**Background**

A group of public broadcasters films drama and landscape from the air. Its regional crews need a coaxial quadcopter camera drone: four arms, each with an upper and a lower rotor, and a stabilised camera mount below. Crews of two drive to location, fly many short takes and change batteries on site. They work outdoors in dry weather, often from grass. The group buys by tender, 150 aircraft a year.

**Goals**

- Carry a cinema camera of up to 4.5 kg.
- Hover for 15 minutes at full payload, with a fifth of the charge left.
- Give full thrust of at least 1.6 times the take-off weight, and land under control with one motor dead.
- Pan endlessly, at up to 150°/s. Tilt from 30° up to straight down. Hold the horizon through 20° of roll each way.
- With the camera level, keep the aircraft out of view up to 20° above the horizon, in every pan direction. Be ready for this within 8 seconds of the pilot's command.
- Let the crew change batteries without tools.

**Constraints**

- Take-off mass under 25 kg, the limit of the flight category.
- Rotors sweep no more than a 2.4 m circle.
- With propellers off, the aircraft stands in a van bay 900 mm wide, 700 mm long and 900 mm high.
- The camera, with lens and side handle, is 215 mm wide, 240 mm long and 170 mm high. The handle is on one side. It has two 1/4-20 threads to ISO 1222, 72 mm apart along the lens line.
- The camera and its mount stand at least 50 mm off the ground.
- The aircraft withstands a landing at three times its weight.

**Design reasoning**

**What the brief loads**

I start from a mass budget of 19.2 kg, but the pieces as designed add up to an estimated 22.2 kg with a 3.6 kg camera. A 4.5 kg camera makes it 23.1 kg, or 227 N. That is my working weight.

Each arm lifts 57 N in hover. At three times the weight, each of two skids takes 3 × 227 / 2 = 340 N.

**Rotors between endurance and the 2.4 m circle**

Large slow rotors save power. With 762 mm propellers the four discs cover 1.82 m². Ideal hover power is 227^1.5 / √(2 × 1.225 × 1.82) = 1.6 kW. At an assumed 66 % overall efficiency that is 2.45 kW, or 55 A at 44.4 V. Four fifths of 22 Ah then lasts 19 minutes.

Rotors of 560 mm need 1.36 times the power and last 14 minutes, so they fail. Rotors of 914 mm, with the same gap between neighbours, sweep over 2.4 m. I set the motors on a 1,300 mm diagonal, which leaves about 148 mm between the upper discs and sweeps 2.07 m.

The direct-drive motors are rated 900 W, 1.2 N m continuous and 2.5 N m peak. Hover takes about 306 W × 0.85 / 225 rad/s = 1.16 N m, so a long climb runs above the continuous rating. The flight controller times each climb and ends it before the windings overheat, after a time to be found by test. Hover itself is only 3 % under that rating, on an assumed efficiency, so the test must also show that the windings bear a full hover. If one motor dies, its partner must lift 57 N alone, at about 620 W and 1.7 N m. That is over the continuous rating but under the peak, so the pilot must land at once. Eight separate controllers and fuses keep one fault from spreading.

Two six-cell packs sit in series. A 22.2 V supply would carry 7,200 / 22.2 = 324 A at full power; 44.4 V halves that.

**Arms that fold down, not up**

Rigid arms leave the motors about 1,010 mm wide, too much for the van. Folded up, the arms would stand about 1,190 mm high. So they fold down, after the propellers come off.

Full thrust, about 117 N an arm by the same power sum at 7,200 W, acts 483 mm from the fold. It presses the root sleeve on an 8 mm cross bar 28 mm from the pivot: 117 × 483 / 28 = 2.0 kN. Held at the middle of each side wall, the bar bends at 1,000 × (23.6 − 9) / 50 = 292 MPa, under 60 % of the yield of 7075-T6. A sprung 6 mm pin only stops the arm from dropping and latches it again at 85°. Its play lets an unloaded rotor sag a few millimetres; thrust takes that up.

The arm is a bought 30 × 2 mm carbon tube, bonded into the sleeve. Bolted clamp halves hold the two motor plates on it.

**A centre frame of two plates**

The hinges stand between a 2.5 mm lower plate and a 2 mm ring plate with a 1 mm reinforcing ring, 36 mm apart. The arm's moment becomes a push in one plate and a pull in the other. A single 5.5 mm plate would have to take all 57 N m in bending, at 57,000 / (55 × 5.5² / 6) = 206 MPa across the hinge's width.

The packs lie on a lipped shelf inside the ring plate. The deck above them is only a lid. Four thumb screws, straps and one keyed plug a pack allow a change without tools.

**Legs out of the picture**

Fixed legs stand in front of the lens whenever it pans sideways. These swing up 75° until the struts lie level. From the front of the lens, the far ends of the raised skids are then about 24° above the horizon.

A motor on the leg's pivot would have to hold 340 N × 152 mm = 52 N m on landing. I use an M5 lead screw instead. Its lead angle of about 3° is below the friction angle, so it locks itself. On landing it carries 52 N m / 22.2 mm = 2.3 kN, which is 163 MPa in the thread against 600 MPa yield. The lever shrinks to 14 mm at mid-stroke, so lifting the 0.29 kg leg puts less than 0.29 × 9.81 × 630 / 14 = 128 N on the screw. That takes under 0.1 N m from a 0.2 N m gearmotor.

A stroke is 27 turns. At 330 rpm, with the last two turns at a fifth of the speed, it takes 6.3 s.

The strut hangs on a 16 mm spigot. In a flat landing it bends at 53 N m / 399 mm³ = 133 MPa. With the full load on the skids' front or rear ends alone, the moment is √(53² + 94²) = 108 N m. A 13 mm spigot would bend there at 504 MPa, about the yield of 7075-T6; this one stays at 108,000 / 399 = 271 MPa. The trunnion has a foot 24 mm wide round the spigot, which leaves 4 mm of wall. The foot is wider than the gap between the retract cheeks, so it starts below them and stays clear as the leg swings.

**Three direct-drive axes**

Gears would add backlash to the picture. Each axis therefore has a frameless torque motor, rated 0.5 N m with a 0.9 N m peak. A 5.5 kg cradle only 9 mm off its axis would use all of the rated torque. So the camera slides 18 mm each way, its base slides along the crossbar, the crossbar slides on the uprights, and the pan arm slides fore and aft.

Pan turns about 8 kg. With a radius of gyration of 150 mm that is 0.18 kg m², and 0.4 N m brings it to 150°/s in about 1.2 s. Friction and the slip ring leave little of the rating over.

Roll carries 6.6 kg up to 217 mm ahead of its front bearing. At 3 g, bearings 25 mm apart take 1.9 and 1.7 kN, inside static ratings of about 2.2 kN. All three joints share one housing, shaft and driver.

The side handle makes the camera lopsided, so the uprights stand 120 mm to one side of the pan axis and 146 mm to the other. Only 3 mm is left at the handle as drawn.

Without power nothing holds the gimbal level. So the crew's kit has a 4 mm steel pin, 42 mm long under its ring, that goes by hand through the roll hub into a blind hole in the joint's plate. A red ribbon on it reminds the crew to pull it before take-off.

The gimbal hangs on eight silicone isolators. Two tethers, with 5 mm of room all round, catch it if the silicone tears.

**Making 150 a year**

This is too few for casting tools. Flat plates that carry load are cut by laser from 6061, which needs no tool; the deck is routed from phenolic sheet. Brackets are milled or turned, in 7075 where the hinges, leg joints, gimbal shafts and pan arm are loaded. A shaft's journals are turned in one chucking, so that they run true. Bushes are phosphor bronze. The skid caps must stretch over the tube, so they are moulded in EPDM. Arms, struts and skids are bought carbon tube, cut to length. Controllers, propellers, packs, isolators and plungers are bought complete. The rotor motors are bought frameless, as a wound stator and a magnet ring, and get a base, bell and shaft made for them.

**Leads through moving joints**

Each arm's power and signal leads cross the fold between the sleeve's ears, close to its axis. Pan has a six-way slip ring, because it turns endlessly. Roll and tilt pass loose leads through their 10 mm shaft bores, and screw heads stop them from winding up.

The pack leads are AWG6, braided where they pass plate edges. Without a fuse, only the packs' own protection boards would guard against a short in those leads. So each pack is bought with a 300 A fuse behind its socket, of a 70 V type, since it may have to break both packs' 50.4 V. A blown fuse would drop the aircraft, but full power draws 7,200 / (12 × 3.3) = 182 A at 3.3 V a cell, so only a short blows it.

**Order of assembly and service**

Hinges and leg drives go on the lower plate first, then avionics, tray, shelf and ring plate. Arms, legs and gimbal follow as finished groups. Packs and propellers go on last. An arm comes off with two shoulder screws, its plunger, the tie on its leads and its plugs.

**Check against the brief**

- Payload 4.5 kg: bearings and motors are sized for it; balance to be tested.
- Camera threads: met. Size: the drawn camera is 213 mm wide, not 215 mm. With 2 mm more at the handle, 1 mm is left there, but with the base slid fully to that side the handle hits the upright's head. The crossbar's key slot must end 2 mm sooner.
- Take-off mass: 23.1 kg estimated of 25 kg, not shown until the first aircraft is weighed. Milled aluminium costs about 3 kg over the budget.
- Hover: 19 minutes calculated; to be tested, along with the windings' heat.
- Thrust: about 2 times the weight if efficiency holds at full power; to be tested.
- One motor dead: within the partner's peak torque, but not its continuous rating; to be tested.
- Pan: endless, met; 150°/s to be tested.
- Tilt 45° up and 120° down, roll 25° each way, for 30°, 90° and 20°: met. Past straight down, the cradle's wing screws clear the yoke only if set upright after tightening.
- Clear view: about 24° with the aircraft level, met in hover. If it leans more than about 4° toward the side in view, a skid dips below 20°: missed there. Swung higher, the skids would come close to the lower rotors' tips, so I ask the buyer how much lean the view must allow. Legs up in 6.3 s of 8 s, met.
- Battery change without tools: met.
- Swept circle 2.07 m of 2.4 m: met.
- Van bay: 775 × 606 × 813 mm in 900 × 700 × 900 mm, met.
- Ground clearance: with the gimbal level, 62 mm under the clamp levers, and 55 mm with the crossbar at its lowest. The tethers end the isolators' sag at 7 mm, which leaves 55 mm and 48 mm of the 50 mm needed: met as drawn, open at the lowest. The sag is to be tested; if it passes 5 mm, the uprights must be 2 mm shorter. At 25° of roll a lower corner comes down to about 27 mm, so the gimbal must be level on the ground. The flight controller levels it as the legs come down, and the crew sets the roll pin before it unplugs the packs. With neither power nor pin, the need is missed. The pin also leaves tilt free: tipped past straight down, with the camera slid fully forward, the lens comes to 227 − √(160² + 89²) = 44 mm. Both axes need a lock that sets itself when the power goes; the model has none yet.
- Landing at 3 g: flat on both skids, the sections above hold. With the full load on the skids' front or rear ends alone, the spigot bends at 271 MPa, a little over half its yield, and holds. But the skid tube then bends at 340 × 253 / 227 = 379 MPa at its tee, and the spigot pries at the trunnion's 4 mm wall with about 1.5 × 108 N m / 13 mm = 12 kN. Before release, the supplier must state the tube's strength and I must work out the wall. A drop, flat and on the ends, is to be tested, also for the narrow face of the lead screw's thrust nut.
- Dry weather: met. Motors and gimbal are not sealed against water, so rain stops flying.
- Grass: open. Skids that sink take from the ground clearance, so their depth in turf is to be measured.
- Yearly volume of 150: the processes suit it; not costed.

The model below has no remedy for lean yet. Once the buyer has said how much the view must allow, I have to work out how far past 75° the skids can swing beside the lower rotors. I won't release the model until that, the key slot, the gimbal's locks, the skid tube and the trunnion's wall are settled and a test has given the climb limit its time.

design.py (build123d, millimetres) builds the pieces and their assembly, and ends with product, the parts list, where each made piece names the folder of its shop programs. Its other words: bodies: what moves as one, the first standing still; joins: how the copies of a body hold; joints: a tree, each at 0 in the pose drawn; stops: copies that meet at the end of a range; loops: pins that close a linkage; couples: gears, screws, belts and cables; order: each copy with the way it comes from, and how far; show: about six seconds of the product at work; yearly: how many are made in a year; spec: the ratings, loads, sizes and flows of such a product; drives: what moves each axis; tools: tool points with their payload; balances: it walks, flies, swims or balances; harnesses: wires and cables with their ends, holds and runs, cut to length. Part 1 of 4:

FILE: design.py
"""Coaxial eight-rotor cinema drone with folding arms, retracting legs and a three-axis camera gimbal."""
import functools
import math

from build123d import *


def quad(x, y):
    return [(x, y), (-x, y), (-x, -y), (x, -y)]


def polar(r, angle):
    return r * math.cos(math.radians(angle)), r * math.sin(math.radians(angle))


def bolt_circle(d, count=4, start=45):
    return [polar(d / 2, start + 360 * k / count) for k in range(count)]


# ---------------------------------------------------------------- fits
CLEAR = {2: 2.4, 2.5: 2.9, 3: 3.4, 4: 4.5, 5: 5.5, 6: 6.6}
PRESS, DOWEL_FIT, BEARING_FIT, JOURNAL_FIT = 0.03, 0.02, 0.01, 0.006
RUN, BOND, LEAD_IN, SLIT = 0.04, 0.1, 0.4, 1.5

# ---------------------------------------------------------------- centre stack
PLATE_R, PLATE_GAP, FLOOR_Z = 172, 36, 628
PLATE_T, UPPER_T = 2.5, 2
LOWER_Z = FLOOR_Z - PLATE_T
UPPER_Z = FLOOR_Z + PLATE_GAP
RING_Z = UPPER_Z + UPPER_T
UPPER_R, RING_R, RING_BORE_R, RING_T = 170, 169, 137, 1
BAY_X, BAY_Y = 103, 96
POST_D, POST_THREAD, SHORT_POST, LONG_POST = 6, 10, PLATE_GAP, 50
DECK_Z, DECK_T, DECK_R, DECK_HALF_W = RING_Z + LONG_POST, 2, 133, 123
DECK_NOTCH_W, DECK_NOTCH_Y = 56, 112
TRAY_TOP = LOWER_Z - SHORT_POST
TRAY_Z, TRAY_W, TRAY_D = TRAY_TOP - PLATE_T, 290, 88
ISOLATOR_D, ISOLATOR_H = 20, 40
DAMPER_TOP = TRAY_Z - ISOLATOR_H
DAMPER_T, DAMPER_W, DAMPER_D = 3, 310, 60
DAMPER_Z = DAMPER_TOP - DAMPER_T
FRAME_POSTS = quad(20, 160)
DECK_LOCKS = quad(110, 58)
DECK_POSTS = DECK_LOCKS + quad(78, 101) + quad(35, 118)
TRAY_POSTS = quad(54, 36)
TETHERS, TETHER_HOLE, TETHER_WASHER = [(54, 0), (-54, 0)], 16, 20
ISOLATOR_X, ISOLATOR_PITCH, ISOLATOR_Y = 108, 22, 50
ISOLATORS = [p for s in (-1, 1) for p in quad(ISOLATOR_X + s * ISOLATOR_PITCH / 2, ISOLATOR_Y)]
MAST_AT, MAST_D, MAST_L = (-138, -60), 4, 116
MAST_FOOT_H, MAST_SEAT_H, MAST_SOCKET, MAST_THREAD = 24, 16, 11, 9.5
MAST_Z = RING_Z + RING_T + MAST_FOOT_H - MAST_SOCKET
ANTENNA_D, ANTENNA_Z = 60, MAST_Z + MAST_L - MAST_SOCKET + MAST_SEAT_H
PACK_L, PACK_W, PACK_H, PACK_Y, PACK_SOCKET_Y, PACK_PITCH, PACK_RECESS = 200, 91, 64, 47, 22, 12, 8
PACK_PLUG_W, PACK_PLUG_H, PACK_PLUG_L, PACK_PLUG_NOSE = 26, 13, 14, 13  # QS8 two-pole plug
SHELF_POST, SHELF_T, SHELF_POSTS = 20, 1.5, quad(106, 49)
LINING_T, LINING_L, STRIP_X, STRIP_SIZE = 1, 20, 34, (6, 170)  # rubber between packs and shelf
SHELF_Z, SHELF_LIP_X, SHELF_LIP_W, SHELF_LIP_H = FLOOR_Z + SHELF_POST, PACK_L / 2 + LINING_T + 0.5, 72, 13
SHELF_TOP = SHELF_Z + SHELF_T
PACK_Z = SHELF_TOP + LINING_T
STRAP_W, STRAP_T, STRAP_X = 20, 1.2, 48
BOARD_T, SPACER_H = 1.6, 5
POWER_W, POWER_D, POWER_HOLES = 92, 160, quad(22, 36)
POWER_Z, PACK_PADS = TRAY_TOP + SPACER_H, [(POWER_W / 2 - 10, y) for y in (21, 7, -7, -21)]
PACK_PAD_HOLE, PACK_TIE = 5.4, (76, 14)
GEAR_W, GEAR_D, GEAR_Y, GEAR_HOLES = 60, 40, 72, quad(25, 15)
PILOT_SIZE, RECEIVER_SIZE, RECEIVER_Y, PAD_T = (54, 40, 15), (40, 26, 10), -72, 2
PORT_Z = 6
PILOT_PORTS = {"outputs": (-27, -9, 180, 10), "power": (-27, 10, 180, 6), "radio": (0, -20, 270, 3), "satellite": (-15, -20, 270, 4)}  # x, y, way out, pins
FEED_AT, FEED_L = (10, 36), 14
VOLTS, CLIMB_AMPS, MOTOR_AMPS = 44.4, 11, 21  # twelve cells; each motor in a steady climb, and at its full 900 W
TORQUE_OHMS, GEARMOTOR_AMPS = 68, 1

# ---------------------------------------------------------------- arms
DIAGONAL, ARM_ANGLES, ARM_RISE, FOLD = 1300, (315, 225, 135, 45), 8, 90
ARM_D, ARM_WALL = 30, 2
HINGE_R, HINGE_Z = 172, 649
ARM_REACH = (DIAGONAL / 2 - HINGE_R) / math.cos(math.radians(ARM_RISE))
SLEEVE_W, SLEEVE_BLOCK, SLEEVE_L, SLEEVE_FLOOR, EAR_GAP, EAR_R = 36, 36, 68, 22, 16, 12
CHEEK_T, CHEEK_Y, CHEEK_SCREWS = 8, 19.6, (-30, -12)
STOP_D, STOP_SPIGOT = 8, 6.5
STOP_OFFSET = (SLEEVE_W + STOP_D) / 2
STOPS = [(28, STOP_OFFSET), (-STOP_OFFSET, -8)]  # along and above the open arm: thrust stop, fold stop
SADDLE_D, SADDLE_W, SADDLE_L, SADDLE_DIP = 12, 10, 16, 15
LOCK_AT, LOCK_FOLD, LOCK_DEPTH = polar(18, -43), 85, 6
LOCK_THREAD, LOCK_PIN, LOCK_STROKE, PLUNGER_H = 10, 6, 6, 8
PIVOT_D, PIVOT_L, PIVOT_SUNK, PIVOT_THREAD, PIVOT_THREAD_L, PIVOT_BUSH_D = 8, 14, 4, 6, 6, 10.5
BUSH_BORE, BUSH_D, BUSH_PLAY = 6, 8.5, 0.05
POD_HALF, POD_HALF_W, POD_PLATE_T = 60, 38, 3
CLAMP_X, CLAMP_T, CLAMP_H, CLAMP_HALF_W, CLAMP_BOLT_Y = 53, 7, 19, 24, 19.5
ARM_TUBE_L = round(ARM_REACH + POD_HALF - SLEEVE_FLOOR)
ESC_L, ESC_Y, ESC_T, ESC_H, ESC_HOLES = 66, 19, 18, 36, [(-24, 26), (24, 26)]
ESC_SINK = 1.66  # countersink for ISO 10642 M3

# ---------------------------------------------------------------- rotor motors, heights from the motor plate
MOTOR_D, MOTOR_BASE_D, MOTOR_HOLES = 87, 66, bolt_circle(38)
STATOR_D, STATOR_BORE, STATOR_Z, STATOR_H, SLOTS, POLES = 81, 28, 10, 10, 36, 42
LEAD_ANGLE, LEAD_R, LEAD_Z = 135, 39, 4  # where the phase leads leave
MAGNET_RING_Z, MAGNET_RING_H, MAGNET_RING_BORE = 8, 15, 84.6
MOTOR_BEARING, MOTOR_BEARING_Z, MOTOR_POST_H = (10, 22, 6, 13.8), (3, 22), 28  # 6900
BELL_SEAT, BELL_TOP, SHAFT_HEAD_Z, SHAFT_THREAD = 29, 39, 37, 12
PROP_R, PROP_PITCH, PROP_HUB_D, PROP_HUB_T, PROP_BORE, PROP_HOLES = 381, 254, 36, 10, 12, bolt_circle(23)
COVER_T, COVER_H = 3, 26
# radius, chord, thickness, middle of the chord ahead of the blade's axis
BLADE = [(12, 25, 8, 0), (32, 28, 7.5, 0), (62, 45, 6.5, -2), (98, 62, 6, -4), (138, 67, 5.5, -4), (185, 64, 4.5, -3),
         (235, 57, 4, -2), (285, 48, 3, -1), (335, 37, 2.5, -1), (PROP_R, 23, 1.5, -2)]
PROP_ANGLES = (81, 98, 93, 92, 101, 81, 94, 95)  # from the arm: four upper, four lower

# ---------------------------------------------------------------- legs, from the pivot
LEG_X, LEG_Z, SPLAY, RETRACT = 222, 626, 15, 75
STRUT_D, STRUT_WALL, STRUT_OFFSET = 25, 1, 12
SKID_D, SKID_WALL, SKID_L, CAP_D, CAP_L, CAP_DEPTH = 16, 1.5, 590, 28, 36, 28
LEG_L = (LEG_Z - CAP_D / 2 - STRUT_OFFSET * math.sin(math.radians(SPLAY))) / math.cos(math.radians(SPLAY))
SCREW_H, LEAD_PITCH, NUT_PIN, NUT_D = 14, 0.8, 6, 10
NUT_X = SCREW_H * math.tan(math.radians(RETRACT / 2))
RETRACT_W, RETRACT_CHEEK_T, TRUNNION_W, FORK_GAP, FORK_FLOOR = 22, 4, 21.6, 12, 8
FOOT_W, FOOT_H = 24, 12  # the trunnion's foot, below the cheeks
RETRACT_BACK, RETRACT_SHOULDER, RETRACT_NOSE, RETRACT_TOP, BULKHEAD_T, GEARMOTOR_FACE = -82, -50, -25, 30, 8, -51
GEARMOTOR_L, PRONG_HALF = 60, 9.5
THRUST_D, THRUST_T, THRUST_RACE = 12, 4.5, 1.3  # F6-12M
THRUST_X = RETRACT_NOSE - BULKHEAD_T - 1 - THRUST_T
RETRACT_MOUNTS = [(x, y) for x in (-77, -58) for y in (-14, 14)]
RETRACT_SCREWS, RETRACT_DOWELS, RETRACT_DOWEL_D = [(-30, -6), (-30, 25)], [(-41, -5), (-41, 25)], 5
SOCKET_D, SOCKET_TOP, SOCKET_L, SOCKET_FLOOR, SPIGOT_D, SPIGOT_L, CROSS_BOLT = 29, 26, 40, 4, 16, 13, 19
STRUT_L = round(LEG_L - SOCKET_TOP - SOCKET_FLOOR - 10)
TEE_H, TEE_L, TEE_W, TEE_BLOCK, TEE_BOLT_Z = 44, 64, 30, 12, 19
TEE_FLOOR = LEG_L - SOCKET_TOP - SOCKET_FLOOR - STRUT_L
FLUTE_W, FLUTE_X, FLUTE_Y, FLUTE_Z = 3, 3.5, 13.4, (-32, -8)

# ---------------------------------------------------------------- gimbal joint, depths from its output face
JOINT_D, JOINT_REAR_D, JOINT_L, JOINT_CAP, JOINT_PLATE = 72, 66, 44, 10, 4
JOINT_EAR_R, JOINT_EAR_W, EAR_HOLES, CAP_HOLES = 45, 10, bolt_circle(80, start=0), bolt_circle(58)
TORQUE_D, TORQUE_BORE, TORQUE_H, TORQUE_SEAT, ROTOR_SEAT_D, COIL_ROOM = 60, 36, 16, 24, 18, 1
FRONT_BEARING, REAR_BEARING, REAR_BEARING_Z = (20, 32, 7, 23.8), (15, 28, 7, 19.2), -32  # 6804 and 6902
BULKHEAD_Z, DRIVER_ROOM_D, SHAFT_BORE = -32, 52, 10
FLANGE_D, FLANGE_Z, FLANGE_HOLES, FLANGE_GRIP, PILOT_D = 34, 6, bolt_circle(27), 20, 16
RING_NUT_H, END_STOP_R = 3, 21.5
ENCODER_RING_D, ENCODER_RING_BORE, ENCODER_RING_H = 25, 14.2, 2.5  # its rim runs over the encoder
END_STOP_HOLES = [polar(END_STOP_R, angle) for angle in (60, -60)]
ROLL_PIN_AT, ROLL_PIN_D, ROLL_PIN_DEPTH = (-16, 14), 4, 4.5  # the crew's pin, which holds roll while the power is off
SLIP_RING_H, SLIP_RING_HOLES, SLIP_STUB_D, SLIP_STUB_L, SLIP_LEADS = 20, [(-14, 0), (14, 0)], 6.9, 8, bolt_circle(2.4, 6, 0)
QUILL_D, QUILL_BORE, QUILL_L, QUILL_HEAD_D, QUILL_HEAD_L, QUILL_SOCKET = 8, 5, 53, 8.6, 27, 7
QUILL_FLATS, QUILL_FLAT_L, QUILL_NOSE, QUILL_PLAY = 6.6, 5, 0.8, 0.3
DRIVER_D, DRIVER_BORE, DRIVER_HOLES, DRIVER_SPACER = 50, QUILL_D + QUILL_PLAY, bolt_circle(42, 3, 30), 7
DRIVER_Z, PHASE_R, DRIVER_NOTCH = BULKHEAD_Z - DRIVER_SPACER, 21, polar(23.5, 116)

# ---------------------------------------------------------------- gimbal links
PAN_Z, ROLL_Y, TILT_X, TILT_Y = 498, 174, 140, -40
AXIS_Z = 227
ROLL_RANGE, TILT_RANGE = (-25, 25), (-45, 120)
MOUNT_W, MOUNT_D, MOUNT_HOLES, MOUNT_FLOOR = 60, 52, quad(24, 20), 6
MOUNT_Z = PAN_Z + FLANGE_Z
SLIP_STUB_Z = MOUNT_Z + MOUNT_FLOOR - SLIP_STUB_L
PAN_ARM_TOP = PAN_Z - JOINT_L - JOINT_CAP
PAN_ARM_W, PAN_ARM_H, PAN_ARM_WALL, PAN_ARM_NOSE, PAN_LOCK_Y, PAN_LOCK_Z = 42, 16, 6, -32, (-14, 14), -6.5
PAN_ARM_FLOOR, PAN_LID_Y, PAN_LID_T = 2, 42, 1.5
PAN_WALLS = [s * (PAN_ARM_W - PAN_ARM_WALL) / 2 for s in (-1, 1)]
PAN_LID_SCREWS = [(x, y) for y in (48, 202) for x in PAN_WALLS]
SPINE_Y, SPINE_W, SPINE_T = ROLL_Y + JOINT_L, 46, 18
SPINE_H = PAN_ARM_TOP - AXIS_Z
SPINE_SCREWS, SPINE_DOWELS, SPINE_DOWEL_D = [(x, z) for x in PAN_WALLS for z in (-4, -12)], [(x, -8) for x in PAN_WALLS], 2.5
SPINE_COVER, SPINE_COVER_T, SPINE_COVER_SCREWS, SPINE_COVER_HALF = (40, 194), 1, (60, 184), (SPINE_W + RUN) / 2
SPINE_EYE_D, SPINE_EYE_Y, SPINE_VENT_D, SPINE_VENT = 12, 172, 4, (6, 144)
TUBE_D, TUBE_WALL = 25, 1
HUB_W, HUB_D, HUB_H, HUB_FLOOR = 96, 32, 36, 20
YOKE_X, YOKE_Y, YOKE_BEND, YOKE_END, YOKE_SOCKET = 182, ROLL_Y - FLANGE_Z - HUB_D / 2, 60, 44, 26
IDLER_D, IDLER_OUT, IDLER_T, IDLER_BEARING = 44, 192, 19, (8, 22, 7, 12.5)
IDLER_CAP_T, IDLER_CAP_HOLES = 3, bolt_circle(28, 2, 0)
HEAD_T, HEAD_W, HEAD_TOP, HEAD_BLOCK, HEAD_L, HEAD_FLOOR = 28, 34, 21, 18, 38, 14
UPRIGHT_X = (TILT_X - FLANGE_Z - HEAD_T / 2, -146)
IDLER_GAP = IDLER_OUT - IDLER_T + UPRIGHT_X[1] - HEAD_T / 2
TOP_BAR_HOLES = [(15.5, 6), (15.5, HEAD_T - 6)]
CROSSBAR_Z, UPRIGHT_END_Z, TICKS, TICK_DEPTH = 111, 85, range(50, 101, 10), 0.3
UPRIGHT_L = AXIS_Z - HEAD_FLOOR - UPRIGHT_END_Z
END_CAP_D, END_CAP_T, END_CAP_L, END_CAP_BORE = 29, 4, 12, 20
LEVER_L, LEVER_H, WING_SPAN, WING_H, HANDLE_HUB_D, HANDLE_CORE_D, HANDLE_COLLAR = 25, 23, 26, 13, 10.5, 6, 3
CORNER_D, CORNER_HALF, CORNER_REACH, CORNER_FLOOR, CORNER_LUG, CORNER_LUG_W = 31, 19, 36, 16, 16, 24
CROSSBAR_L = UPRIGHT_X[0] - UPRIGHT_X[1] - 2 * CORNER_FLOOR
BASE_W, BASE_D, BASE_UNDER, BASE_TOP, BASE_RING_T, BASE_LUG, LUG_W = 92, 56, 14, 36, 10, 24, 16
DOVETAIL_W, DOVETAIL_H, DOVETAIL_ANGLE, SLIDE_H, SLIDE_L, SLIDE_PLAY = 72, 7, 60, 17, 96, 0.3
DOVETAIL_Z, BASE_FLOOR = BASE_TOP - DOVETAIL_H, BASE_UNDER + 4
SLIDE_Z = CROSSBAR_Z + DOVETAIL_Z
JAW_L, JAW_FOOT, JAW_SCREW_Z, JAW_GUIDES, JAW_SEAT = 30, 19, 24, (-10, 10), DOVETAIL_W / 2 - 1
CATCH_AT, CATCH_THREAD, CATCH_L, CATCH_PIN, CATCH_STROKE, SLIDE_TRAVEL = (-24, 21), 6, 14, 4, 5, 18
KEY_D, KEY_TRAVEL = 4, (-2, 30)
KEY_SLOT = [x - UPRIGHT_X[1] - CORNER_FLOOR for x in KEY_TRAVEL]
SENSOR_POSTS, SENSOR_SIZE, SENSOR_PORT_X = [(-12, 20), (12, 20)], (66, 50, 18), 23

# ---------------------------------------------------------------- camera, from the middle of its tripod holes
CAMERA_X, CAMERA_Y, CAMERA_Z = 0, TILT_Y + 6, SLIDE_Z + SLIDE_H  # set 6 back from the tilt axis, for balance
CAMERA_W, CAMERA_H, CAMERA_FRONT, CAMERA_BACK, TRIPOD_Y = 114, 168, -52, 92, (-36, 36)
LENS_Z, LENS_D, LENS_L, LENS_MOUNT_L, LENS_THROAT = 114, 90, 82, 14, 54  # PL mount
BUTTONS, BUTTON_STEM = [(-3, CAMERA_FRONT, 38), (CAMERA_W / 2 + 14, CAMERA_FRONT + 10, 61)], 10
RECORD_AT, DISPLAY_AT, DISPLAY_SIZE = (CAMERA_W / 2 + 14, CAMERA_FRONT, 142), (-CAMERA_W / 2 - 34, -44, 145), (50, 9, 1)
LENS_SCREWS = [(x, CAMERA_FRONT - 8, LENS_Z + 1 + z) for x, z in quad(44, 41)]

# ================================================================ modelling helpers
CUT = Mode.SUBTRACT
UP, DOWN = (Align.CENTER, Align.CENTER, Align.MIN), (Align.CENTER, Align.CENTER, Align.MAX)


def outline(points, plane=Plane.XY):
    """A closed sketch through corners (u, v) or (u, v, fillet radius)."""
    corners = [p[:2] for p in points]
    if sum(a[0] * b[1] - a[1] * b[0] for a, b in zip(corners, corners[1:] + corners[:1])) < 0:
        corners.reverse()
    with BuildSketch(plane) as sketch:
        Polygon(*corners, align=None)
        for u, v, r in (p for p in points if len(p) == 3):
            fillet(sketch.vertices().sort_by_distance((u, v, 0))[0], r)
    return sketch.sketch


def half_section(*points):
    """The (radius, height) outline of a round piece."""
    return outline(points, Plane.XZ)


def block(x, y, z, mode=Mode.ADD):
    """A box between two values on each axis."""
    with Locations((sum(x) / 2, sum(y) / 2, sum(z) / 2)):
        Box(abs(x[1] - x[0]), abs(y[1] - y[0]), abs(z[1] - z[0]), mode=mode)


def bosses(starts, way, d, length, mode=Mode.ADD):
    """Cylinders that run from each start along way."""
    with Locations(*[Plane(p, z_dir=way) for p in starts]):
        Cylinder(d / 2, length, align=UP, mode=mode)


def holes(mouths, way, d, depth, lead_in=0.0):
    """Holes that run from each mouth along way, with a 45 degree lead-in."""
    bosses(mouths, way, d, depth, CUT)
    if lead_in:
        with Locations(*[Plane(p, z_dir=way) for p in mouths]):
            Cone(d / 2 + lead_in, d / 2, lead_in, align=UP, mode=CUT)


def level(points, z):
    return [(x, y, z) for x, y in points]


def turned(point, angle):
    (x, y), (c, s) = point, polar(1, angle)
    return x * c - y * s, x * s + y * c


PX, NX, PY, NY, PZ, NZ = (1, 0, 0), (-1, 0, 0), (0, 1, 0), (0, -1, 0), (0, 0, 1), (0, 0, -1)
HINGE_SCREWS = [turned((HINGE_R + x, s * (CHEEK_Y + CHEEK_T / 2)), a) for a in ARM_ANGLES for s in (-1, 1) for x in CHEEK_SCREWS]
FRAME_SCREWS = HINGE_SCREWS + [turned((LEG_X + x, y), a) for a in (0, 180) for x, y in RETRACT_MOUNTS]
GEAR_SCREWS = [(x, GEAR_Y + y) for x, y in GEAR_HOLES]


def make_ring(bore, d, length):
    with BuildPart() as ring:
        with BuildSketch():
            Circle(d / 2)
            Circle(bore / 2, mode=CUT)
        extrude(amount=length)
    return ring.part


# ================================================================ centre stack
def make_lower_plate():
    with BuildPart() as plate:
        with BuildSketch():
            Circle(PLATE_R)
            with PolarLocations(PLATE_R, 4, 45):  # the folded sleeves lie in these notches
                RectangleRounded(52, SLEEVE_W + 1, 4, mode=CUT)
            with PolarLocations(102, 4, 45):  # arm leads
                RectangleRounded(48, 44, 10, mode=CUT)
            with PolarLocations(113, 2):  # battery leads
                RectangleRounded(44, 68, 10, mode=CUT)
            with PolarLocations(52, 2):  # signal leads
                RectangleRounded(32, 44, 8, mode=CUT)
            with PolarLocations(126, 2, 90):
                RectangleRounded(36, 84, 12, mode=CUT)
            with Locations(*quad(138, 54), *quad(61, 135)):
                Circle(13, mode=CUT)
        extrude(amount=PLATE_T)
        holes(level(FRAME_SCREWS, 0), PZ, CLEAR[4], PLATE_T)
        holes(level(FRAME_POSTS + TRAY_POSTS + GEAR_SCREWS + SHELF_POSTS, 0), PZ, CLEAR[3], PLATE_T)
    return plate.part


def make_ring_plate():
    with BuildPart() as plate:
        with BuildSketch():
            Circle(UPPER_R)
            RectangleRounded(2 * BAY_X, 2 * BAY_Y, 6, mode=CUT)
            RectangleRounded(2 * RING_BORE_R - 2, 84, 10, mode=CUT)  # battery and antenna leads
        extrude(amount=UPPER_T)
        holes(level(FRAME_SCREWS + [MAST_AT], 0), PZ, CLEAR[4], UPPER_T)
        holes(level(FRAME_POSTS + DECK_POSTS, 0), PZ, CLEAR[3], UPPER_T)
    return plate.part


def make_reinforcing_ring():
    with BuildPart() as ring:
        with BuildSketch():
            Circle(RING_R)
            Circle(RING_BORE_R, mode=CUT)
        extrude(amount=RING_T)
        holes(level(FRAME_SCREWS + [MAST_AT], 0), PZ, CLEAR[4], RING_T)
        holes(level(FRAME_POSTS, 0), PZ, CLEAR[3], RING_T)
    return ring.part


def make_top_deck():
    """A lid that carries nothing: it slides off forward, under the antenna, and the packs then lift straight out."""
    with BuildPart() as deck:
        with BuildSketch():
            Circle(DECK_R)
            Rectangle(2 * DECK_HALF_W, 2 * DECK_R, mode=Mode.INTERSECT)
            with PolarLocations(DECK_NOTCH_Y + 20, 2, 90):
                RectangleRounded(40, DECK_NOTCH_W, 6, mode=CUT)
            with PolarLocations(101, 2, 90):
                SlotOverall(42, 8, rotation=90, mode=CUT)
            with Locations(*quad(48, 95)):
                SlotOverall(30, 7, mode=CUT)
            with Locations(*quad(56, 108)):
                SlotOverall(18, 6, mode=CUT)
            with Locations(*quad(82, 40), (0, 48), (0, -48)):
                RectangleRounded(28, 50, 8, mode=CUT)
        extrude(amount=DECK_T)
        holes(level(DECK_LOCKS, 0), PZ, CLEAR[3], DECK_T)
    return deck.part


def shelf_plan(lip_end):
    """The battery shelf in the flat, with its two lips reaching out to lip_end."""
    (x, y), edge = SHELF_POSTS[0], PACK_Y + PACK_W / 2 - 2
    quarter = [(lip_end, SHELF_LIP_W / 2), (SHELF_LIP_X - 5, SHELF_LIP_W / 2, 1.4), (SHELF_LIP_X - 5, SHELF_LIP_W / 2 + 3, 1.4), (x + 6, SHELF_LIP_W / 2 + 3, 4),
               (x + 6, y + 5, 4), (STRAP_X + 13, edge, 4)]
    half = [(p[0], -p[1], *p[2:]) for p in quarter[::-1]] + quarter
    with BuildSketch() as plan:
        add(outline(half + [(-p[0], *p[1:]) for p in half[::-1]]))
        RectangleRounded(60, 2 * edge - 16, 8, mode=CUT)  # over the flight controller
        with Locations(*quad(STRAP_X + 8, 36)):
            RectangleRounded(36, 52, 8, mode=CUT)
        with PolarLocations(STRAP_X, 2):  # straps
            SlotOverall(STRAP_W + 8, 7, mode=CUT)
        with Locations(*SHELF_POSTS):
            Circle(CLEAR[3] / 2, mode=CUT)
    return plan.sketch


def make_battery_shelf():
    """The packs are strapped down on it, between its lips."""
    x, t = SHELF_LIP_X, SHELF_T
    lip = [(x - 3, 0), (x + t, 0, 2 * t), (x + t, SHELF_LIP_H), (x, SHELF_LIP_H), (x, t, t), (x - 3, t)]
    with BuildPart() as shelf:
        extrude(shelf_plan(x - t), t)
        for s in (-1, 1):
            extrude(outline([(s * p[0], *p[1:]) for p in lip], Plane.XZ), SHELF_LIP_W / 2, both=True)
    return shelf.part


def isolator_pads():
    """Spreads both ends of a plate's sketch fore and aft, to the isolators."""
    with PolarLocations(ISOLATOR_X, 2):
        RectangleRounded(2 * ISOLATOR_PITCH, 2 * ISOLATOR_Y + ISOLATOR_PITCH, 10)
    with PolarLocations(ISOLATOR_X + 2, 2):
        RectangleRounded(24, 2 * ISOLATOR_Y - 28, 8, mode=CUT)


def make_lower_tray():
    with BuildPart() as tray:
        with BuildSketch() as plan:
            Rectangle(TRAY_W, TRAY_D)
            chamfer(plan.vertices(), 12)
            isolator_pads()
            with PolarLocations(TRAY_W / 2, 2):
                RectangleRounded(24, 20, 5, mode=CUT)
            RectangleRounded(84, 44, 10, mode=CUT)  # cools the distribution board
        extrude(amount=PLATE_T)
        holes(level(ISOLATORS, 0), PZ, CLEAR[4], PLATE_T)
        holes(level(TRAY_POSTS + TETHERS + POWER_HOLES, 0), PZ, CLEAR[3], PLATE_T)
        holes([(PACK_TIE[0], s * PACK_TIE[1] + y, 0) for s in (-1, 1) for y in (-8, 8)], PZ, CLEAR[4], PLATE_T)  # cable ties
    return tray.part


def make_damper_plate():
    with BuildPart() as plate:
        with BuildSketch():
            RectangleRounded(DAMPER_W, DAMPER_D, 10)
            isolator_pads()
            with PolarLocations(DAMPER_W / 2, 2):
                RectangleRounded(44, 18, 6, mode=CUT)
            with PolarLocations(78, 2):
                RectangleRounded(20, 24, 6, mode=CUT)
            Circle(12, mode=CUT)
        extrude(amount=DAMPER_T)
        holes(level(ISOLATORS + MOUNT_HOLES, 0), PZ, CLEAR[4], DAMPER_T)
        holes(level(TETHERS, 0), PZ, TETHER_HOLE, DAMPER_T)
    return plate.part


def make_post(length):
    with BuildPart() as post:
        Cylinder(POST_D / 2, length, align=UP)
        chamfer(post.edges().filter_by(GeomType.CIRCLE), 0.3)
        holes([(0, 0, 0)], PZ, 3, POST_THREAD)
        holes([(0, 0, length)], NZ, 3, POST_THREAD)
    return post.part


def make_short_post():
    return make_post(SHORT_POST)


def make_long_post():
    return make_post(LONG_POST)


def make_mast_foot():
    with BuildPart() as foot:
        revolve(half_section((0, 0), (8, 0), (8, 4), (5, 8), (5, MAST_FOOT_H - 1), (4, MAST_FOOT_H), (0, MAST_FOOT_H)), Axis.Z)
        holes([(0, 0, 0)], PZ, 4, MAST_THREAD)
        holes([(0, 0, MAST_FOOT_H)], NZ, MAST_D + BOND, MAST_SOCKET)
    return foot.part


def make_mast_rod():
    with BuildPart() as rod:
        Cylinder(MAST_D / 2, MAST_L, align=UP)
    return rod.part


def make_antenna_seat():
    with BuildPart() as seat:
        revolve(half_section((0, 0), (3.5, 0), (4, 0.5), (4, 10), (17, MAST_SEAT_H - 3), (17, MAST_SEAT_H), (0, MAST_SEAT_H)), Axis.Z)
        holes([(0, 0, 0)], PZ, MAST_D + BOND, MAST_SOCKET)
    return seat.part


# ================================================================ folding arm
def make_hinge_cheek():
    """Origin on the fold axis, x outward and level."""
    low, high = FLOOR_Z - HINGE_Z, UPPER_Z - HINGE_Z
    side = lambda points: [(x, -CHEEK_T / 2, z) for x, z in (turned(p, ARM_RISE) for p in points)]
    with BuildPart() as cheek:
        extrude(outline([(-36, low), (20, low, 20), (38, -13, 6), (38, 0, 6), (30, 12, 10), (35, 33, 7), (17, 33, 7), (4, high, 6), (-36, high)], Plane.XZ),
                CHEEK_T / 2, both=True)
        with BuildSketch(Plane.XZ):  # curved lightening slot round the pivot
            SlotArc(Edge.make_circle(17, start_angle=8, end_angle=45), 7)
            with Locations((-20, -1.5)):
                SlotOverall(22, 6)
        extrude(amount=CHEEK_T, both=True, mode=CUT)
        holes([(29, -CHEEK_T / 2, -5)], PY, 9.5, CHEEK_T)  # lightening
        holes(side([(0, 0)]), PY, PIVOT_BUSH_D, CHEEK_T)
        holes(side(STOPS), PY, STOP_SPIGOT, CHEEK_T)
        holes(side([LOCK_AT]), PY, LOCK_THREAD, CHEEK_T)
        holes([(x, 0, low) for x in CHEEK_SCREWS], PZ, 4, 11)
        holes([(x, 0, high) for x in CHEEK_SCREWS], NZ, 4, 11)
    return cheek.part


def make_stop_bar():
    r, end = (STOP_SPIGOT + PRESS) / 2, CHEEK_Y + CHEEK_T
    half = [(STOP_D / 2, CHEEK_Y), (r, CHEEK_Y), (r, end - 1), (r - LEAD_IN, end), (0, end)]
    with BuildPart() as bar:
        revolve(half_section(*[(x, -z) for x, z in half[::-1]], *half), Axis.Z)
    return bar.part


def make_lead_saddle():
    """Bonded on the fold stop; the arm's leads are tied to its tongue."""
    r, half = SADDLE_D / 2, SADDLE_W / 2
    with BuildPart() as saddle:
        bosses([(0, -half, 0)], PY, SADDLE_D, SADDLE_W)
        block((-SADDLE_L, 0), (-half, half), (r - 2, r))
        block((-SADDLE_L, 2 - SADDLE_L), (-half - 1.5, half + 1.5), (r - 2, r))
        holes([(0, -half, 0)], PY, STOP_D + 2 * BOND, SADDLE_W)
    return saddle.part


def make_bush(bore, seat, length, flange_t):
    """Flange below z = 0, shank above."""
    r, flange = (seat + PRESS) / 2, bore / 2 + 2.5
    with BuildPart() as bush:
        revolve(half_section((0, -flange_t), (flange, -flange_t), (flange, 0), (r, 0), (r, length - 0.6), (r - 0.2, length), (0, length)), Axis.Z)
        holes([(0, 0, length)], NZ, bore + BUSH_PLAY, length + flange_t)
    return bush.part


def make_hinge_bush():
    return make_bush(PIVOT_D, PIVOT_BUSH_D, CHEEK_T, 1.5)


def make_root_sleeve():
    """Origin on the fold axis, x along the arm; the leads leave between its two ears."""
    h = SLEEVE_W / 2
    with BuildPart() as sleeve:
        extrude(outline([(SLEEVE_BLOCK, -h), (SLEEVE_BLOCK, h), (10, h, 6), (-EAR_R, 7, 9), (-EAR_R, -8, 9), (1, -h, 6)], Plane.XZ), h, both=True)
        bosses([(SLEEVE_BLOCK, 0, 0)], PX, SLEEVE_W - 2, SLEEVE_L - SLEEVE_BLOCK)
        block((-EAR_R, 17), (-EAR_GAP / 2, EAR_GAP / 2), (-h, h), CUT)
        holes([(SLEEVE_L, 0, 0)], NX, ARM_D + BOND, SLEEVE_L - SLEEVE_FLOOR, LEAD_IN)
        holes([(SLEEVE_FLOOR, 0, 0)], NX, EAR_GAP - 1, 6)
        for s in (-1, 1):
            holes([(0, s * h, 0)], (0, -s, 0), PIVOT_THREAD, h)
            holes([(0, s * h, 0)], (0, -s, 0), PIVOT_D, PIVOT_SUNK)  # the screw's shoulder bears here, not its thread
        holes([(x, h, z) for x, z in (LOCK_AT, turned(LOCK_AT, LOCK_FOLD))], NY, LOCK_PIN + 0.1, LOCK_DEPTH, LEAD_IN)  # open and folded
    return sleeve.part


def make_arm_tube():
    return make_ring(ARM_D - 2 * ARM_WALL, ARM_D, ARM_TUBE_L)


def make_clamp_half():
    """Origin on the tube's axis; the halves stand 1 apart, so that the bolts squeeze the tube."""
    with BuildPart() as clamp:
        block((-CLAMP_T / 2, CLAMP_T / 2), (-CLAMP_HALF_W, CLAMP_HALF_W), (0.5, CLAMP_H))
        holes([(-CLAMP_T / 2, 0, 0)], PX, ARM_D, CLAMP_T)
        holes([(0, s * CLAMP_BOLT_Y, CLAMP_H) for s in (-1, 1)], NZ, CLEAR[3], CLAMP_H)
    return clamp.part


def make_motor_plate():
    """The motor stands on z = 0."""
    with BuildPart() as plate:
        with BuildSketch() as plan:
            Rectangle(2 * POD_HALF, 2 * POD_HALF_W)
            chamfer(plan.vertices(), 13)
            fillet(plan.vertices(), 6)
            Circle(12, mode=CUT)
            with PolarLocations(34, 2):
                RectangleRounded(30, 38, 7, mode=CUT)
            with PolarLocations(25, 2, 90):
                RectangleRounded(14, 34, 6, mode=CUT)
        extrude(amount=-POD_PLATE_T)
        holes(level(MOTOR_HOLES + quad(CLAMP_X, CLAMP_BOLT_Y), 0), NZ, CLEAR[3], POD_PLATE_T)
        holes(level(ESC_HOLES, 0), NZ, CLEAR[3], POD_PLATE_T, ESC_SINK)
    return plate.part


# ================================================================ rotor motor
def make_motor_base():
    """The upper bearing is pressed home. The lower one slides in a deeper seat, and its retaining compound sets after the shaft screw is tight."""
    post, (_, seat, width, _) = (STATOR_BORE - RUN) / 2, MOTOR_BEARING
    with BuildPart() as base:
        revolve(half_section((0, 0), (MOTOR_BASE_D / 2, 0), (MOTOR_BASE_D / 2, 3.5), (22, 5.5), (15.5, 5.5), (15.5, STATOR_Z), (post, STATOR_Z),
                             (post, STATOR_Z + STATOR_H), (13, STATOR_Z + STATOR_H + 2), (13, MOTOR_POST_H), (0, MOTOR_POST_H)), Axis.Z)
        holes([(0, 0, 0)], PZ, seat - 3, MOTOR_POST_H)
        holes([(0, 0, 0)], PZ, seat + RUN, MOTOR_BEARING_Z[0] + width + 0.3, LEAD_IN)
        holes([(0, 0, MOTOR_POST_H)], NZ, seat - BEARING_FIT, width, LEAD_IN)
        holes(level(MOTOR_HOLES, 0), PZ, 3, 5.5)
        with BuildSketch():  # cooling windows
            with PolarLocations(24, 4):
                SlotOverall(25, 11, rotation=90)
        extrude(amount=6, mode=CUT)
    return base.part


def make_motor_bell():
    rim, spigot, top = MOTOR_D / 2, (MAGNET_RING_BORE - RUN) / 2, MAGNET_RING_Z + MAGNET_RING_H
    with BuildPart() as bell:
        revolve(half_section((0, BELL_SEAT), (16, BELL_SEAT), (40.5, top + 1), (40.5, top - 2), (spigot, top - 2), (spigot, top), (rim, top), (rim, top + 3),
                             (16, BELL_SEAT + 3), (16, BELL_TOP), (0, BELL_TOP)), Axis.Z)
        holes([(0, 0, BELL_TOP)], NZ, MOTOR_BEARING[0], BELL_TOP - BELL_SEAT)
        holes([(0, 0, BELL_TOP)], NZ, PROP_BORE + 0.5, BELL_TOP - SHAFT_HEAD_Z)
        holes(level(PROP_HOLES, BELL_TOP), NZ, 3, BELL_TOP - BELL_SEAT)
        for k in range(6):  # six spokes
            window = [(*turned(p, 60 * k), 3.5) for p in ((19, -6.5), (36.5, -16.5), (36.5, 16.5), (19, 6.5))]
            extrude(outline(window), BELL_TOP, mode=CUT)
    return bell.part


def make_motor_shaft():
    """Its head centres the propeller."""
    foot, r, fit, head = MOTOR_BEARING_Z[0] + 0.2, (MOTOR_BEARING[0] + JOURNAL_FIT) / 2, (MOTOR_BEARING[0] + PRESS) / 2, (PROP_BORE - RUN) / 2
    top = BELL_TOP + 5
    with BuildPart() as shaft:
        revolve(half_section((0, foot), (r - LEAD_IN, foot), (r, foot + 1), (r, BELL_SEAT), (fit, BELL_SEAT + 0.5), (fit, SHAFT_HEAD_Z), (head, SHAFT_HEAD_Z),
                             (head, top - LEAD_IN), (head - LEAD_IN, top), (0, top)), Axis.Z)
        holes([(0, 0, foot)], PZ, 5, top)
        holes([(0, 0, foot)], PZ, 6, SHAFT_THREAD)
    return shaft.part


def make_bearing_spacer():
    """Carries the shaft screw's load from one inner ring to the other."""
    return make_ring(MOTOR_BEARING[0] + 0.2, 13, MOTOR_BEARING_Z[1] - MOTOR_BEARING_Z[0] - MOTOR_BEARING[2])


def make_propeller_cover():
    with BuildPart() as cover:
        with BuildSketch(Plane.XZ):
            with BuildLine():
                Polyline((1, COVER_H), (0, COVER_H), (0, 0), (16, 0), (16, COVER_T - 0.5), (15.5, COVER_T), (7.5, COVER_T), (7.5, 8))
                TangentArc((7.5, 8), (1, COVER_H), tangent=(0, 1))
            make_face()
        revolve(axis=Axis.Z)
        holes(level(PROP_HOLES, 0), PZ, CLEAR[3], COVER_T)
        holes([(0, 0, 0)], PZ, 11, 13)
    return cover.part


def make_stator():
    with BuildPart() as stator:
        with BuildSketch(Plane.XY.offset(STATOR_Z)):
            Circle(30)
            Circle(STATOR_BORE / 2, mode=CUT)
            with PolarLocations(21.5, 8):
                Circle(5, mode=CUT)
            with PolarLocations(STATOR_D / 2 - 6, SLOTS, 5):
                Rectangle(12, 3)
        extrude(amount=STATOR_H)
        with Locations((0, 0, STATOR_Z + STATOR_H / 2)), PolarLocations(35, SLOTS, 5):  # coils
            Box(8, 4.8, STATOR_H + 6)
        with Locations((0, 0, LEAD_Z + 0.7)), PolarLocations(LEAD_R - 2.5, 1, LEAD_ANGLE):  # sleeved lead-out
            Box(5, 10, 5.6)
    return stator.part


def make_magnet_ring():
    with BuildPart() as ring:
        bosses([(0, 0, MAGNET_RING_Z)], PZ, MOTOR_D, MAGNET_RING_H)
        holes([(0, 0, MAGNET_RING_Z)], PZ, MAGNET_RING_BORE, MAGNET_RING_H)
        with Locations((0, 0, STATOR_Z + STATOR_H / 2)), PolarLocations(STATOR_D / 2 + 1.4, POLES):
            Box(2, 4.8, STATOR_H)
    return ring.part


def blade_section(r, chord, thickness, ahead):
    """A cambered section at the angle that gives the propeller's pitch, easing to flat at the hub."""
    angle = min(math.degrees(math.atan(PROP_PITCH / (2 * math.pi * r))), 18, 0.45 * (r - BLADE[0][0]))
    camber = 0.035 * chord * min(1, (r - BLADE[0][0]) / 60)
    stations = [(0.0, 0.06), (0.08, 0.36), (0.3, 0.5), (0.65, 0.35), (1.0, 0.06)]
    side = lambda s: [Vector(r, *turned((ahead + chord * (0.5 - u), camber * (4 * u * (1 - u) - 0.6) + s * t * thickness), angle)) for u, t in stations]
    upper, lower = side(1), side(-1)
    steps = [math.sqrt(u) for u, _ in stations]
    return Wire([Edge.make_spline(upper, parameters=steps), Edge.make_line(upper[-1], lower[-1]),
                 Edge.make_spline(lower, parameters=steps), Edge.make_line(lower[0], upper[0])])


@functools.cache
def make_propeller_ccw():
    blade = Solid.make_loft([blade_section(*row) for row in BLADE])
    with BuildPart() as propeller:
        Cylinder(PROP_HUB_D / 2, PROP_HUB_T, rotation=(0, 0, 90))
        with PolarLocations(0, 2):
            add(blade)
        holes([(0, 0, -PROP_HUB_T / 2)], PZ, PROP_BORE, PROP_HUB_T)
        holes(level(PROP_HOLES, -PROP_HUB_T / 2), PZ, CLEAR[3], PROP_HUB_T)
    return propeller.part


def make_propeller_cw():
    with BuildPart() as propeller:
        mirror(make_propeller_ccw(), Plane.XZ)
    return propeller.part


def make_speed_controller():
    """In the motor plate's frame, with its pin fins outward."""
    top, face = -POD_PLATE_T, ESC_Y + ESC_T - 3
    with BuildPart() as esc:
        block((-ESC_L / 2, ESC_L / 2), (ESC_Y, face), (top - ESC_H, top))
        fillet(esc.edges().filter_by(Axis.Y), 3)
        with Locations(Plane((-14, face, top - ESC_H / 2), x_dir=PX, z_dir=PY)), GridLocations(6.5, 6.5, 5, 5):
            Box(4, 3.5, 3, align=UP)
        block((6, 29), (face, face + 2), (top - ESC_H + 4, top - 4))
        block((-29, 1), (face, face + 3), (top - ESC_H / 2 - 2.5, top - ESC_H / 2 + 2.5))
        holes(level(ESC_HOLES, top), NZ, 3, 7)
    return esc.part


# ================================================================ retracting leg: origin on the pivot, x outward
def make_retract_body():
    low, high, half = FLOOR_Z - LEG_Z, UPPER_Z - LEG_Z, RETRACT_W / 2
    with BuildPart() as body:
        extrude(outline([(RETRACT_BACK, low), (RETRACT_SHOULDER + 3, low), (RETRACT_SHOULDER + 3, -11), (RETRACT_NOSE, -11), (RETRACT_NOSE, RETRACT_TOP),
                         (RETRACT_SHOULDER, RETRACT_TOP, 6.5), (RETRACT_SHOULDER, high), (RETRACT_BACK, high)], Plane.XZ), half, both=True)
        block((RETRACT_BACK, RETRACT_SHOULDER - 3), (-19, 19), (low, high))
        holes([(RETRACT_BACK, 0, SCREW_H)], PX, 16.1, GEARMOTOR_FACE - RETRACT_BACK, LEAD_IN)  # gearmotor
        holes([(RETRACT_BACK, 0, SCREW_H)], PX, THRUST_D + 0.1, RETRACT_NOSE - BULKHEAD_T - RETRACT_BACK)
        holes([(RETRACT_NOSE, 0, SCREW_H)], NX, BUSH_D, BULKHEAD_T)
        holes([(RETRACT_BACK, 0, 30.5)], PX, 11, 26)  # lightening
        holes([(-67.5, -19, SCREW_H)], PY, 4, 19)
        holes([(x, -half, z) for x, z in RETRACT_SCREWS], PY, 4, RETRACT_W)
        holes([(x, -half, z) for x, z in RETRACT_DOWELS], PY, RETRACT_DOWEL_D - DOWEL_FIT, RETRACT_W)
        holes(level(RETRACT_MOUNTS, low), PZ, 4, 11)
        holes(level(RETRACT_MOUNTS, high), NZ, 4, 11)
    return body.part


def make_retract_cheek():
    half = RETRACT_CHEEK_T / 2
    with BuildPart() as cheek:
        extrude(outline([(-48, -11, 3), (9, -11, 8), (18, 9, 6), (18, 21, 4), (-12, 21, 4.5), (-21, RETRACT_TOP + 0.5, 3), (-48, RETRACT_TOP + 0.5, 3)], Plane.XZ), half, both=True)
        with BuildSketch(Plane.XZ):  # guides the nut; its ends stop the leg
            with Locations((0, SCREW_H)):
                SlotOverall(2 * NUT_X + NUT_PIN - RUN, NUT_PIN)
            with Locations((-30, 5)):
                SlotOverall(26, 5)
        extrude(amount=half, both=True, mode=CUT)
        holes([(0, -half, 0)], PY, BUSH_D, RETRACT_CHEEK_T)
        holes([(x, -half, z) for x, z in RETRACT_SCREWS], PY, CLEAR[4], RETRACT_CHEEK_T)
        holes([(x, -half, z) for x, z in RETRACT_DOWELS], PY, RETRACT_DOWEL_D + DOWEL_FIT, RETRACT_CHEEK_T)
    return cheek.part


def make_retract_bush():
    return make_bush(BUSH_BORE, BUSH_D, RETRACT_CHEEK_T - 0.1, 1)


def make_lead_screw():
    """Along z from the gearmotor's face: coupling head, journal, M5 thread."""
    head, end, r = THRUST_X - GEARMOTOR_FACE, NUT_X + 6 - GEARMOTOR_FACE, BUSH_BORE / 2
    journal = RETRACT_NOSE + 1.1 - GEARMOTOR_FACE
    with BuildPart() as screw:
        revolve(half_section((0, 1), (5, 1), (5, head), (r, head), (r, journal), (1.9, journal), (1.9, journal + 1.5), (2.5, journal + 1.5),
                             (2.5, end - 0.6), (1.9, end), (0, end)), Axis.Z)
        holes([(0, 0, 1)], PZ, 3, 8.5)
        holes([(0, -5, 5)], PY, 3, 5)
    return screw.part


def make_drive_nut():
    """Barrel nut with a pin at each end, along z."""
    body, end, r = FORK_GAP / 2 - 0.2, RETRACT_W / 2 + RETRACT_CHEEK_T, (NUT_PIN - 2 * RUN) / 2
    half = [(NUT_D / 2, body), (r, body), (r, end - LEAD_IN), (r - LEAD_IN, end), (0, end)]
    with BuildPart() as nut:
        revolve(half_section(*[(x, -z) for x, z in half[::-1]], *half), Axis.Z)
        holes([(-NUT_D / 2, 0, 0)], PX, 5, NUT_D)
    return nut.part


def make_trunnion():
    """z runs up the strut; the slotted fork takes the nut's pins."""
    half, lever = TRUNNION_W / 2, 90 - RETRACT / 2 - SPLAY
    prong = [(*turned(p, lever), r) for p, r in (((3, -PRONG_HALF), 4.5), ((21, -PRONG_HALF), 3), ((21, PRONG_HALF), 3), ((-4, PRONG_HALF), 8))]
    with BuildPart() as trunnion:
        extrude(outline([(-STRUT_OFFSET - FOOT_W / 2, -SOCKET_TOP), (-STRUT_OFFSET + FOOT_W / 2, -SOCKET_TOP), *prong, (-STRUT_OFFSET - FOOT_W / 2, -11, 4)], Plane.XZ),
                half, both=True)
        with BuildSketch(Plane.XY.offset(-SOCKET_TOP)):  # foot round the spigot
            with Locations((-STRUT_OFFSET, 0)):
                RectangleRounded(FOOT_W - 2, FOOT_W, 6)
        extrude(amount=FOOT_H)
        with BuildSketch(Plane.XZ):
            with PolarLocations(SCREW_H + 6.5, 1, lever):
                SlotOverall(20, NUT_PIN)
        extrude(amount=half, both=True, mode=CUT)
        block((-30, 30), (-FORK_GAP / 2, FORK_GAP / 2), (-FORK_FLOOR, 30), CUT)
        holes([(0, -half, 0)], PY, BUSH_BORE - DOWEL_FIT, TRUNNION_W)
        holes([(-STRUT_OFFSET, 0, -SOCKET_TOP)], PZ, SPIGOT_D, SPIGOT_L + 1, LEAD_IN)
        holes([(-STRUT_OFFSET, -FOOT_W / 2, -CROSS_BOLT)], PY, 4.1, FOOT_W)
    return trunnion.part

def make_strut_socket():
    """Its shoulder lies at z = 0."""
    r = (SPIGOT_D - RUN) / 2
    with BuildPart() as socket:
        revolve(half_section((0, -SOCKET_L), (SOCKET_D / 2, -SOCKET_L), (SOCKET_D / 2, -2), (SOCKET_D / 2 - 2, 0), (r, 0), (r, SPIGOT_L - LEAD_IN),
                             (r - LEAD_IN, SPIGOT_L), (0, SPIGOT_L)), Axis.Z)
        holes([(0, 0, -SOCKET_L)], PZ, STRUT_D + BOND, SOCKET_L - SOCKET_FLOOR, LEAD_IN)
        holes([(0, -SPIGOT_D / 2, SOCKET_TOP - CROSS_BOLT)], PY, 4.1, SPIGOT_D)
        for s in (-1, 1):
            with BuildSketch(Plane.XZ.offset(s * FLUTE_Y)):
                with Locations((-FLUTE_X, sum(FLUTE_Z) / 2), (FLUTE_X, sum(FLUTE_Z) / 2)):
                    SlotCenterToCenter(FLUTE_Z[1] - FLUTE_Z[0], FLUTE_W, rotation=90)
            extrude(amount=2 * s, mode=CUT)
    return socket.part


def make_strut():
    with BuildPart() as strut:
        add(make_ring(STRUT_D - 2 * STRUT_WALL, STRUT_D, STRUT_L))
        holes([(-STRUT_D / 2, 0, TEE_BOLT_Z - TEE_FLOOR)], PX, CLEAR[3], STRUT_D)  # drilled through the bonded tee
    return strut.part


def make_skid():
    return make_ring(SKID_D - 2 * SKID_WALL, SKID_D, SKID_L)


def make_tee():
    """Origin on the skid's axis; both tubes are bonded in, and a bolt crosses the strut."""
    half, r = TEE_W / 2, SKID_D / 2 + 2
    with BuildPart() as tee:
        extrude(outline([(-half, TEE_BLOCK), (-half, 8), (-7, -r, 8), (7, -r, 8), (half, 8), (half, TEE_BLOCK)], Plane.XZ), half, both=True)
        with BuildSketch(Plane.XY.offset(TEE_BLOCK)):
            RectangleRounded(TEE_W, TEE_W, 11)
        extrude(amount=TEE_BOLT_Z + 4 - TEE_BLOCK)
        bosses([(0, 0, TEE_BLOCK)], PZ, SOCKET_D, TEE_H - TEE_BLOCK)
        bosses([(0, -TEE_L / 2, 0)], PY, 2 * r - 0.5, TEE_L)
        holes([(0, 0, TEE_H)], NZ, STRUT_D + BOND, TEE_H - TEE_FLOOR, LEAD_IN)
        for s in (-1, 1):
            holes([(0, s * TEE_L / 2, 0)], (0, -s, 0), SKID_D + BOND, TEE_L / 2, LEAD_IN)
        holes([(-half, 0, TEE_BOLT_Z)], PX, CLEAR[3], TEE_W)
    return tee.part


def make_skid_cap():
    """Egg-shaped, widest at z = 0; the skid enters from below."""
    r, half = CAP_D / 2, CAP_L / 2
    with BuildPart() as cap:
        with BuildSketch(Plane.XZ):
            with BuildLine():
                Polyline((4, half), (0, half), (0, -half), (10, -half))
                RadiusArc((10, -half), (r, 0), -50)
                RadiusArc((r, 0), (11, 13), -36)
                RadiusArc((11, 13), (4, half), -8)
            make_face()
        revolve(axis=Axis.Z)
        holes([(0, 0, -half)], PZ, SKID_D - 0.3, CAP_DEPTH, 0.8)
    return cap.part


def make_gearmotor():
    with BuildPart() as motor:
        revolve(half_section((0, -GEARMOTOR_L), (6, -GEARMOTOR_L), (6, 1 - GEARMOTOR_L), (8, 1 - GEARMOTOR_L), (8, -0.5), (7.5, 0), (0, 0)), Axis.Z)
        holes([(0, 0, 0)], NZ, 3.05, 6)
    return motor.part


def make_gearmotor_shaft():
    with BuildPart() as shaft:
        bosses([(0, 0, -5.9)], PZ, 3, 14.4)
        block((-2, 2), (-2, -1), (1.5, 9), CUT)
    return shaft.part


# ================================================================ gimbal joint: output face on z = 0, output toward +z
def eared_plan(z):
    with BuildSketch(Plane.XY.offset(z)) as plan:
        Circle(JOINT_D / 2)
        Rectangle(2 * JOINT_EAR_R + 2, JOINT_EAR_W)
        Rectangle(JOINT_EAR_W, 2 * JOINT_EAR_R + 2)
        fillet([v for v in plan.vertices() if math.hypot(v.X, v.Y) < JOINT_D / 2 + 1], 4.5)
    return plan.sketch


def make_joint_housing():
    r, seat = JOINT_D / 2, REAR_BEARING[1]
    with BuildPart() as housing:
        revolve(half_section((0, -JOINT_L), (JOINT_REAR_D / 2, -JOINT_L), (r - 1.5, 2 - JOINT_L), (r - 0.5, -21), (JOINT_EAR_R, -14), (JOINT_EAR_R, -JOINT_PLATE),
                             (0, -JOINT_PLATE)), Axis.Z)
        extrude(eared_plan(0), -JOINT_L, mode=Mode.INTERSECT)
        holes([(0, 0, -JOINT_PLATE)], NZ, TORQUE_D + RUN, TORQUE_SEAT - JOINT_PLATE, LEAD_IN)
        with BuildSketch(Plane.XY.offset(-TORQUE_SEAT)):  # room for the coils, round the rear bearing's shoulder
            Circle(TORQUE_D / 2 - 3)
            Circle(seat / 2 + 2, mode=CUT)
        extrude(amount=-COIL_ROOM, mode=CUT)
        holes([(0, 0, 0)], NZ, seat - 3, JOINT_L)
        holes([(0, 0, -JOINT_L)], PZ, DRIVER_ROOM_D, JOINT_L + BULKHEAD_Z)
        with BuildSketch(Plane.XY.offset(-JOINT_L)):  # lightening, between the cap's screws
            for angle in range(0, 360, 90):
                SlotArc(Edge.make_circle(26.5, start_angle=angle - 23, end_angle=angle + 23), 10)
        extrude(amount=JOINT_L + BULKHEAD_Z, mode=CUT)
        holes([(0, 0, BULKHEAD_Z)], PZ, seat - BEARING_FIT, REAR_BEARING[2], LEAD_IN)
        holes(level(EAR_HOLES, -JOINT_PLATE), NZ, 3, 9)
        holes(level(CAP_HOLES, -JOINT_L), PZ, 3, 9)
        holes(level(DRIVER_HOLES, BULKHEAD_Z), PZ, 2, 7)
        holes(level(bolt_circle(2 * PHASE_R, 3, 90), BULKHEAD_Z), PZ, 9.5, 7)  # one takes the phase leads
    return housing.part


def make_joint_plate():
    spigot, (_, seat, width, _) = (TORQUE_D - RUN) / 2, FRONT_BEARING
    with BuildPart() as plate:
        revolve(half_section((0, -9), (19, -9), (19, -6), (spigot - LEAD_IN, -6), (spigot, LEAD_IN - 6), (spigot, -JOINT_PLATE), (JOINT_EAR_R, -JOINT_PLATE),
                             (JOINT_EAR_R, 0), (0, 0)), Axis.Z)
        extrude(eared_plan(0), -9, mode=Mode.INTERSECT)
        holes([(0, 0, 0)], NZ, seat - 3, 9)
        holes([(0, 0, 0)], NZ, seat - BEARING_FIT, width, LEAD_IN)
        holes(level(EAR_HOLES, 0), NZ, CLEAR[3], JOINT_PLATE)
        holes(level(END_STOP_HOLES, 0), NZ, 4, 9)
        holes(level([ROLL_PIN_AT], 0), NZ, ROLL_PIN_D + 0.1, ROLL_PIN_DEPTH, LEAD_IN)  # blind; only the roll joint uses it
    return plate.part


def make_joint_shaft():
    """Pilot, flange, front journal, rotor seat, rear journal and M14 x 0.75 for the ring nut."""
    front, rear = (FRONT_BEARING[0] + JOURNAL_FIT) / 2, (REAR_BEARING[0] + JOURNAL_FIT) / 2
    rotor, pilot = (ROTOR_SEAT_D - RUN) / 2, (PILOT_D - RUN) / 2
    shoulder, neck, end = TORQUE_H - 2 - TORQUE_SEAT, REAR_BEARING_Z + 1.5, REAR_BEARING_Z - RING_NUT_H - 1
    step = REAR_BEARING_Z + REAR_BEARING[2] + 1
    with BuildPart() as shaft:
        revolve(half_section((0, end), (6.5, end), (7, end + 0.5), (7, REAR_BEARING_Z), (6.4, REAR_BEARING_Z), (6.4, neck), (rear, neck), (rear, step), (rotor, step),
                             (rotor, shoulder), (front - LEAD_IN, shoulder), (front, shoulder + 1), (front, 0),
                             (front + 1.5, 0), (front + 1.5, 1), (FLANGE_D / 2, 1), (FLANGE_D / 2, FLANGE_Z), (pilot, FLANGE_Z), (pilot, FLANGE_Z + 1.6),
                             (pilot - LEAD_IN, FLANGE_Z + 2), (0, FLANGE_Z + 2)), Axis.Z)
        with BuildSketch(Plane.XY.offset(1)) as lug:  # meets the stop screw
            Circle(FLANGE_D / 2)
            Rectangle(FLANGE_D, 8, align=(Align.MIN, Align.CENTER))
            fillet([v for v in lug.vertices() if 1 < v.X < FLANGE_D / 2], 3.2)
            Circle(END_STOP_R + 0.5, mode=Mode.INTERSECT)
        extrude(amount=FLANGE_Z - 1)
        holes([(0, 0, end)], PZ, SHAFT_BORE, JOINT_L + FLANGE_Z)
        holes(level(FLANGE_HOLES, FLANGE_Z), NZ, 3, FLANGE_Z - 1)
    return shaft.part


def make_ring_nut():
    """Preloads both bearings and carries the encoder's magnet."""
    with BuildPart() as nut:
        revolve(half_section((0, -RING_NUT_H), (11, -RING_NUT_H), (11, -0.5), (8.8, -0.5), (8.8, 0), (0, 0)), Axis.Z)
        holes([(0, 0, 0)], NZ, 14, RING_NUT_H)
        holes(level(bolt_circle(18, 2), -RING_NUT_H), PZ, 2, 1.8)  # pin spanner
    return nut.part
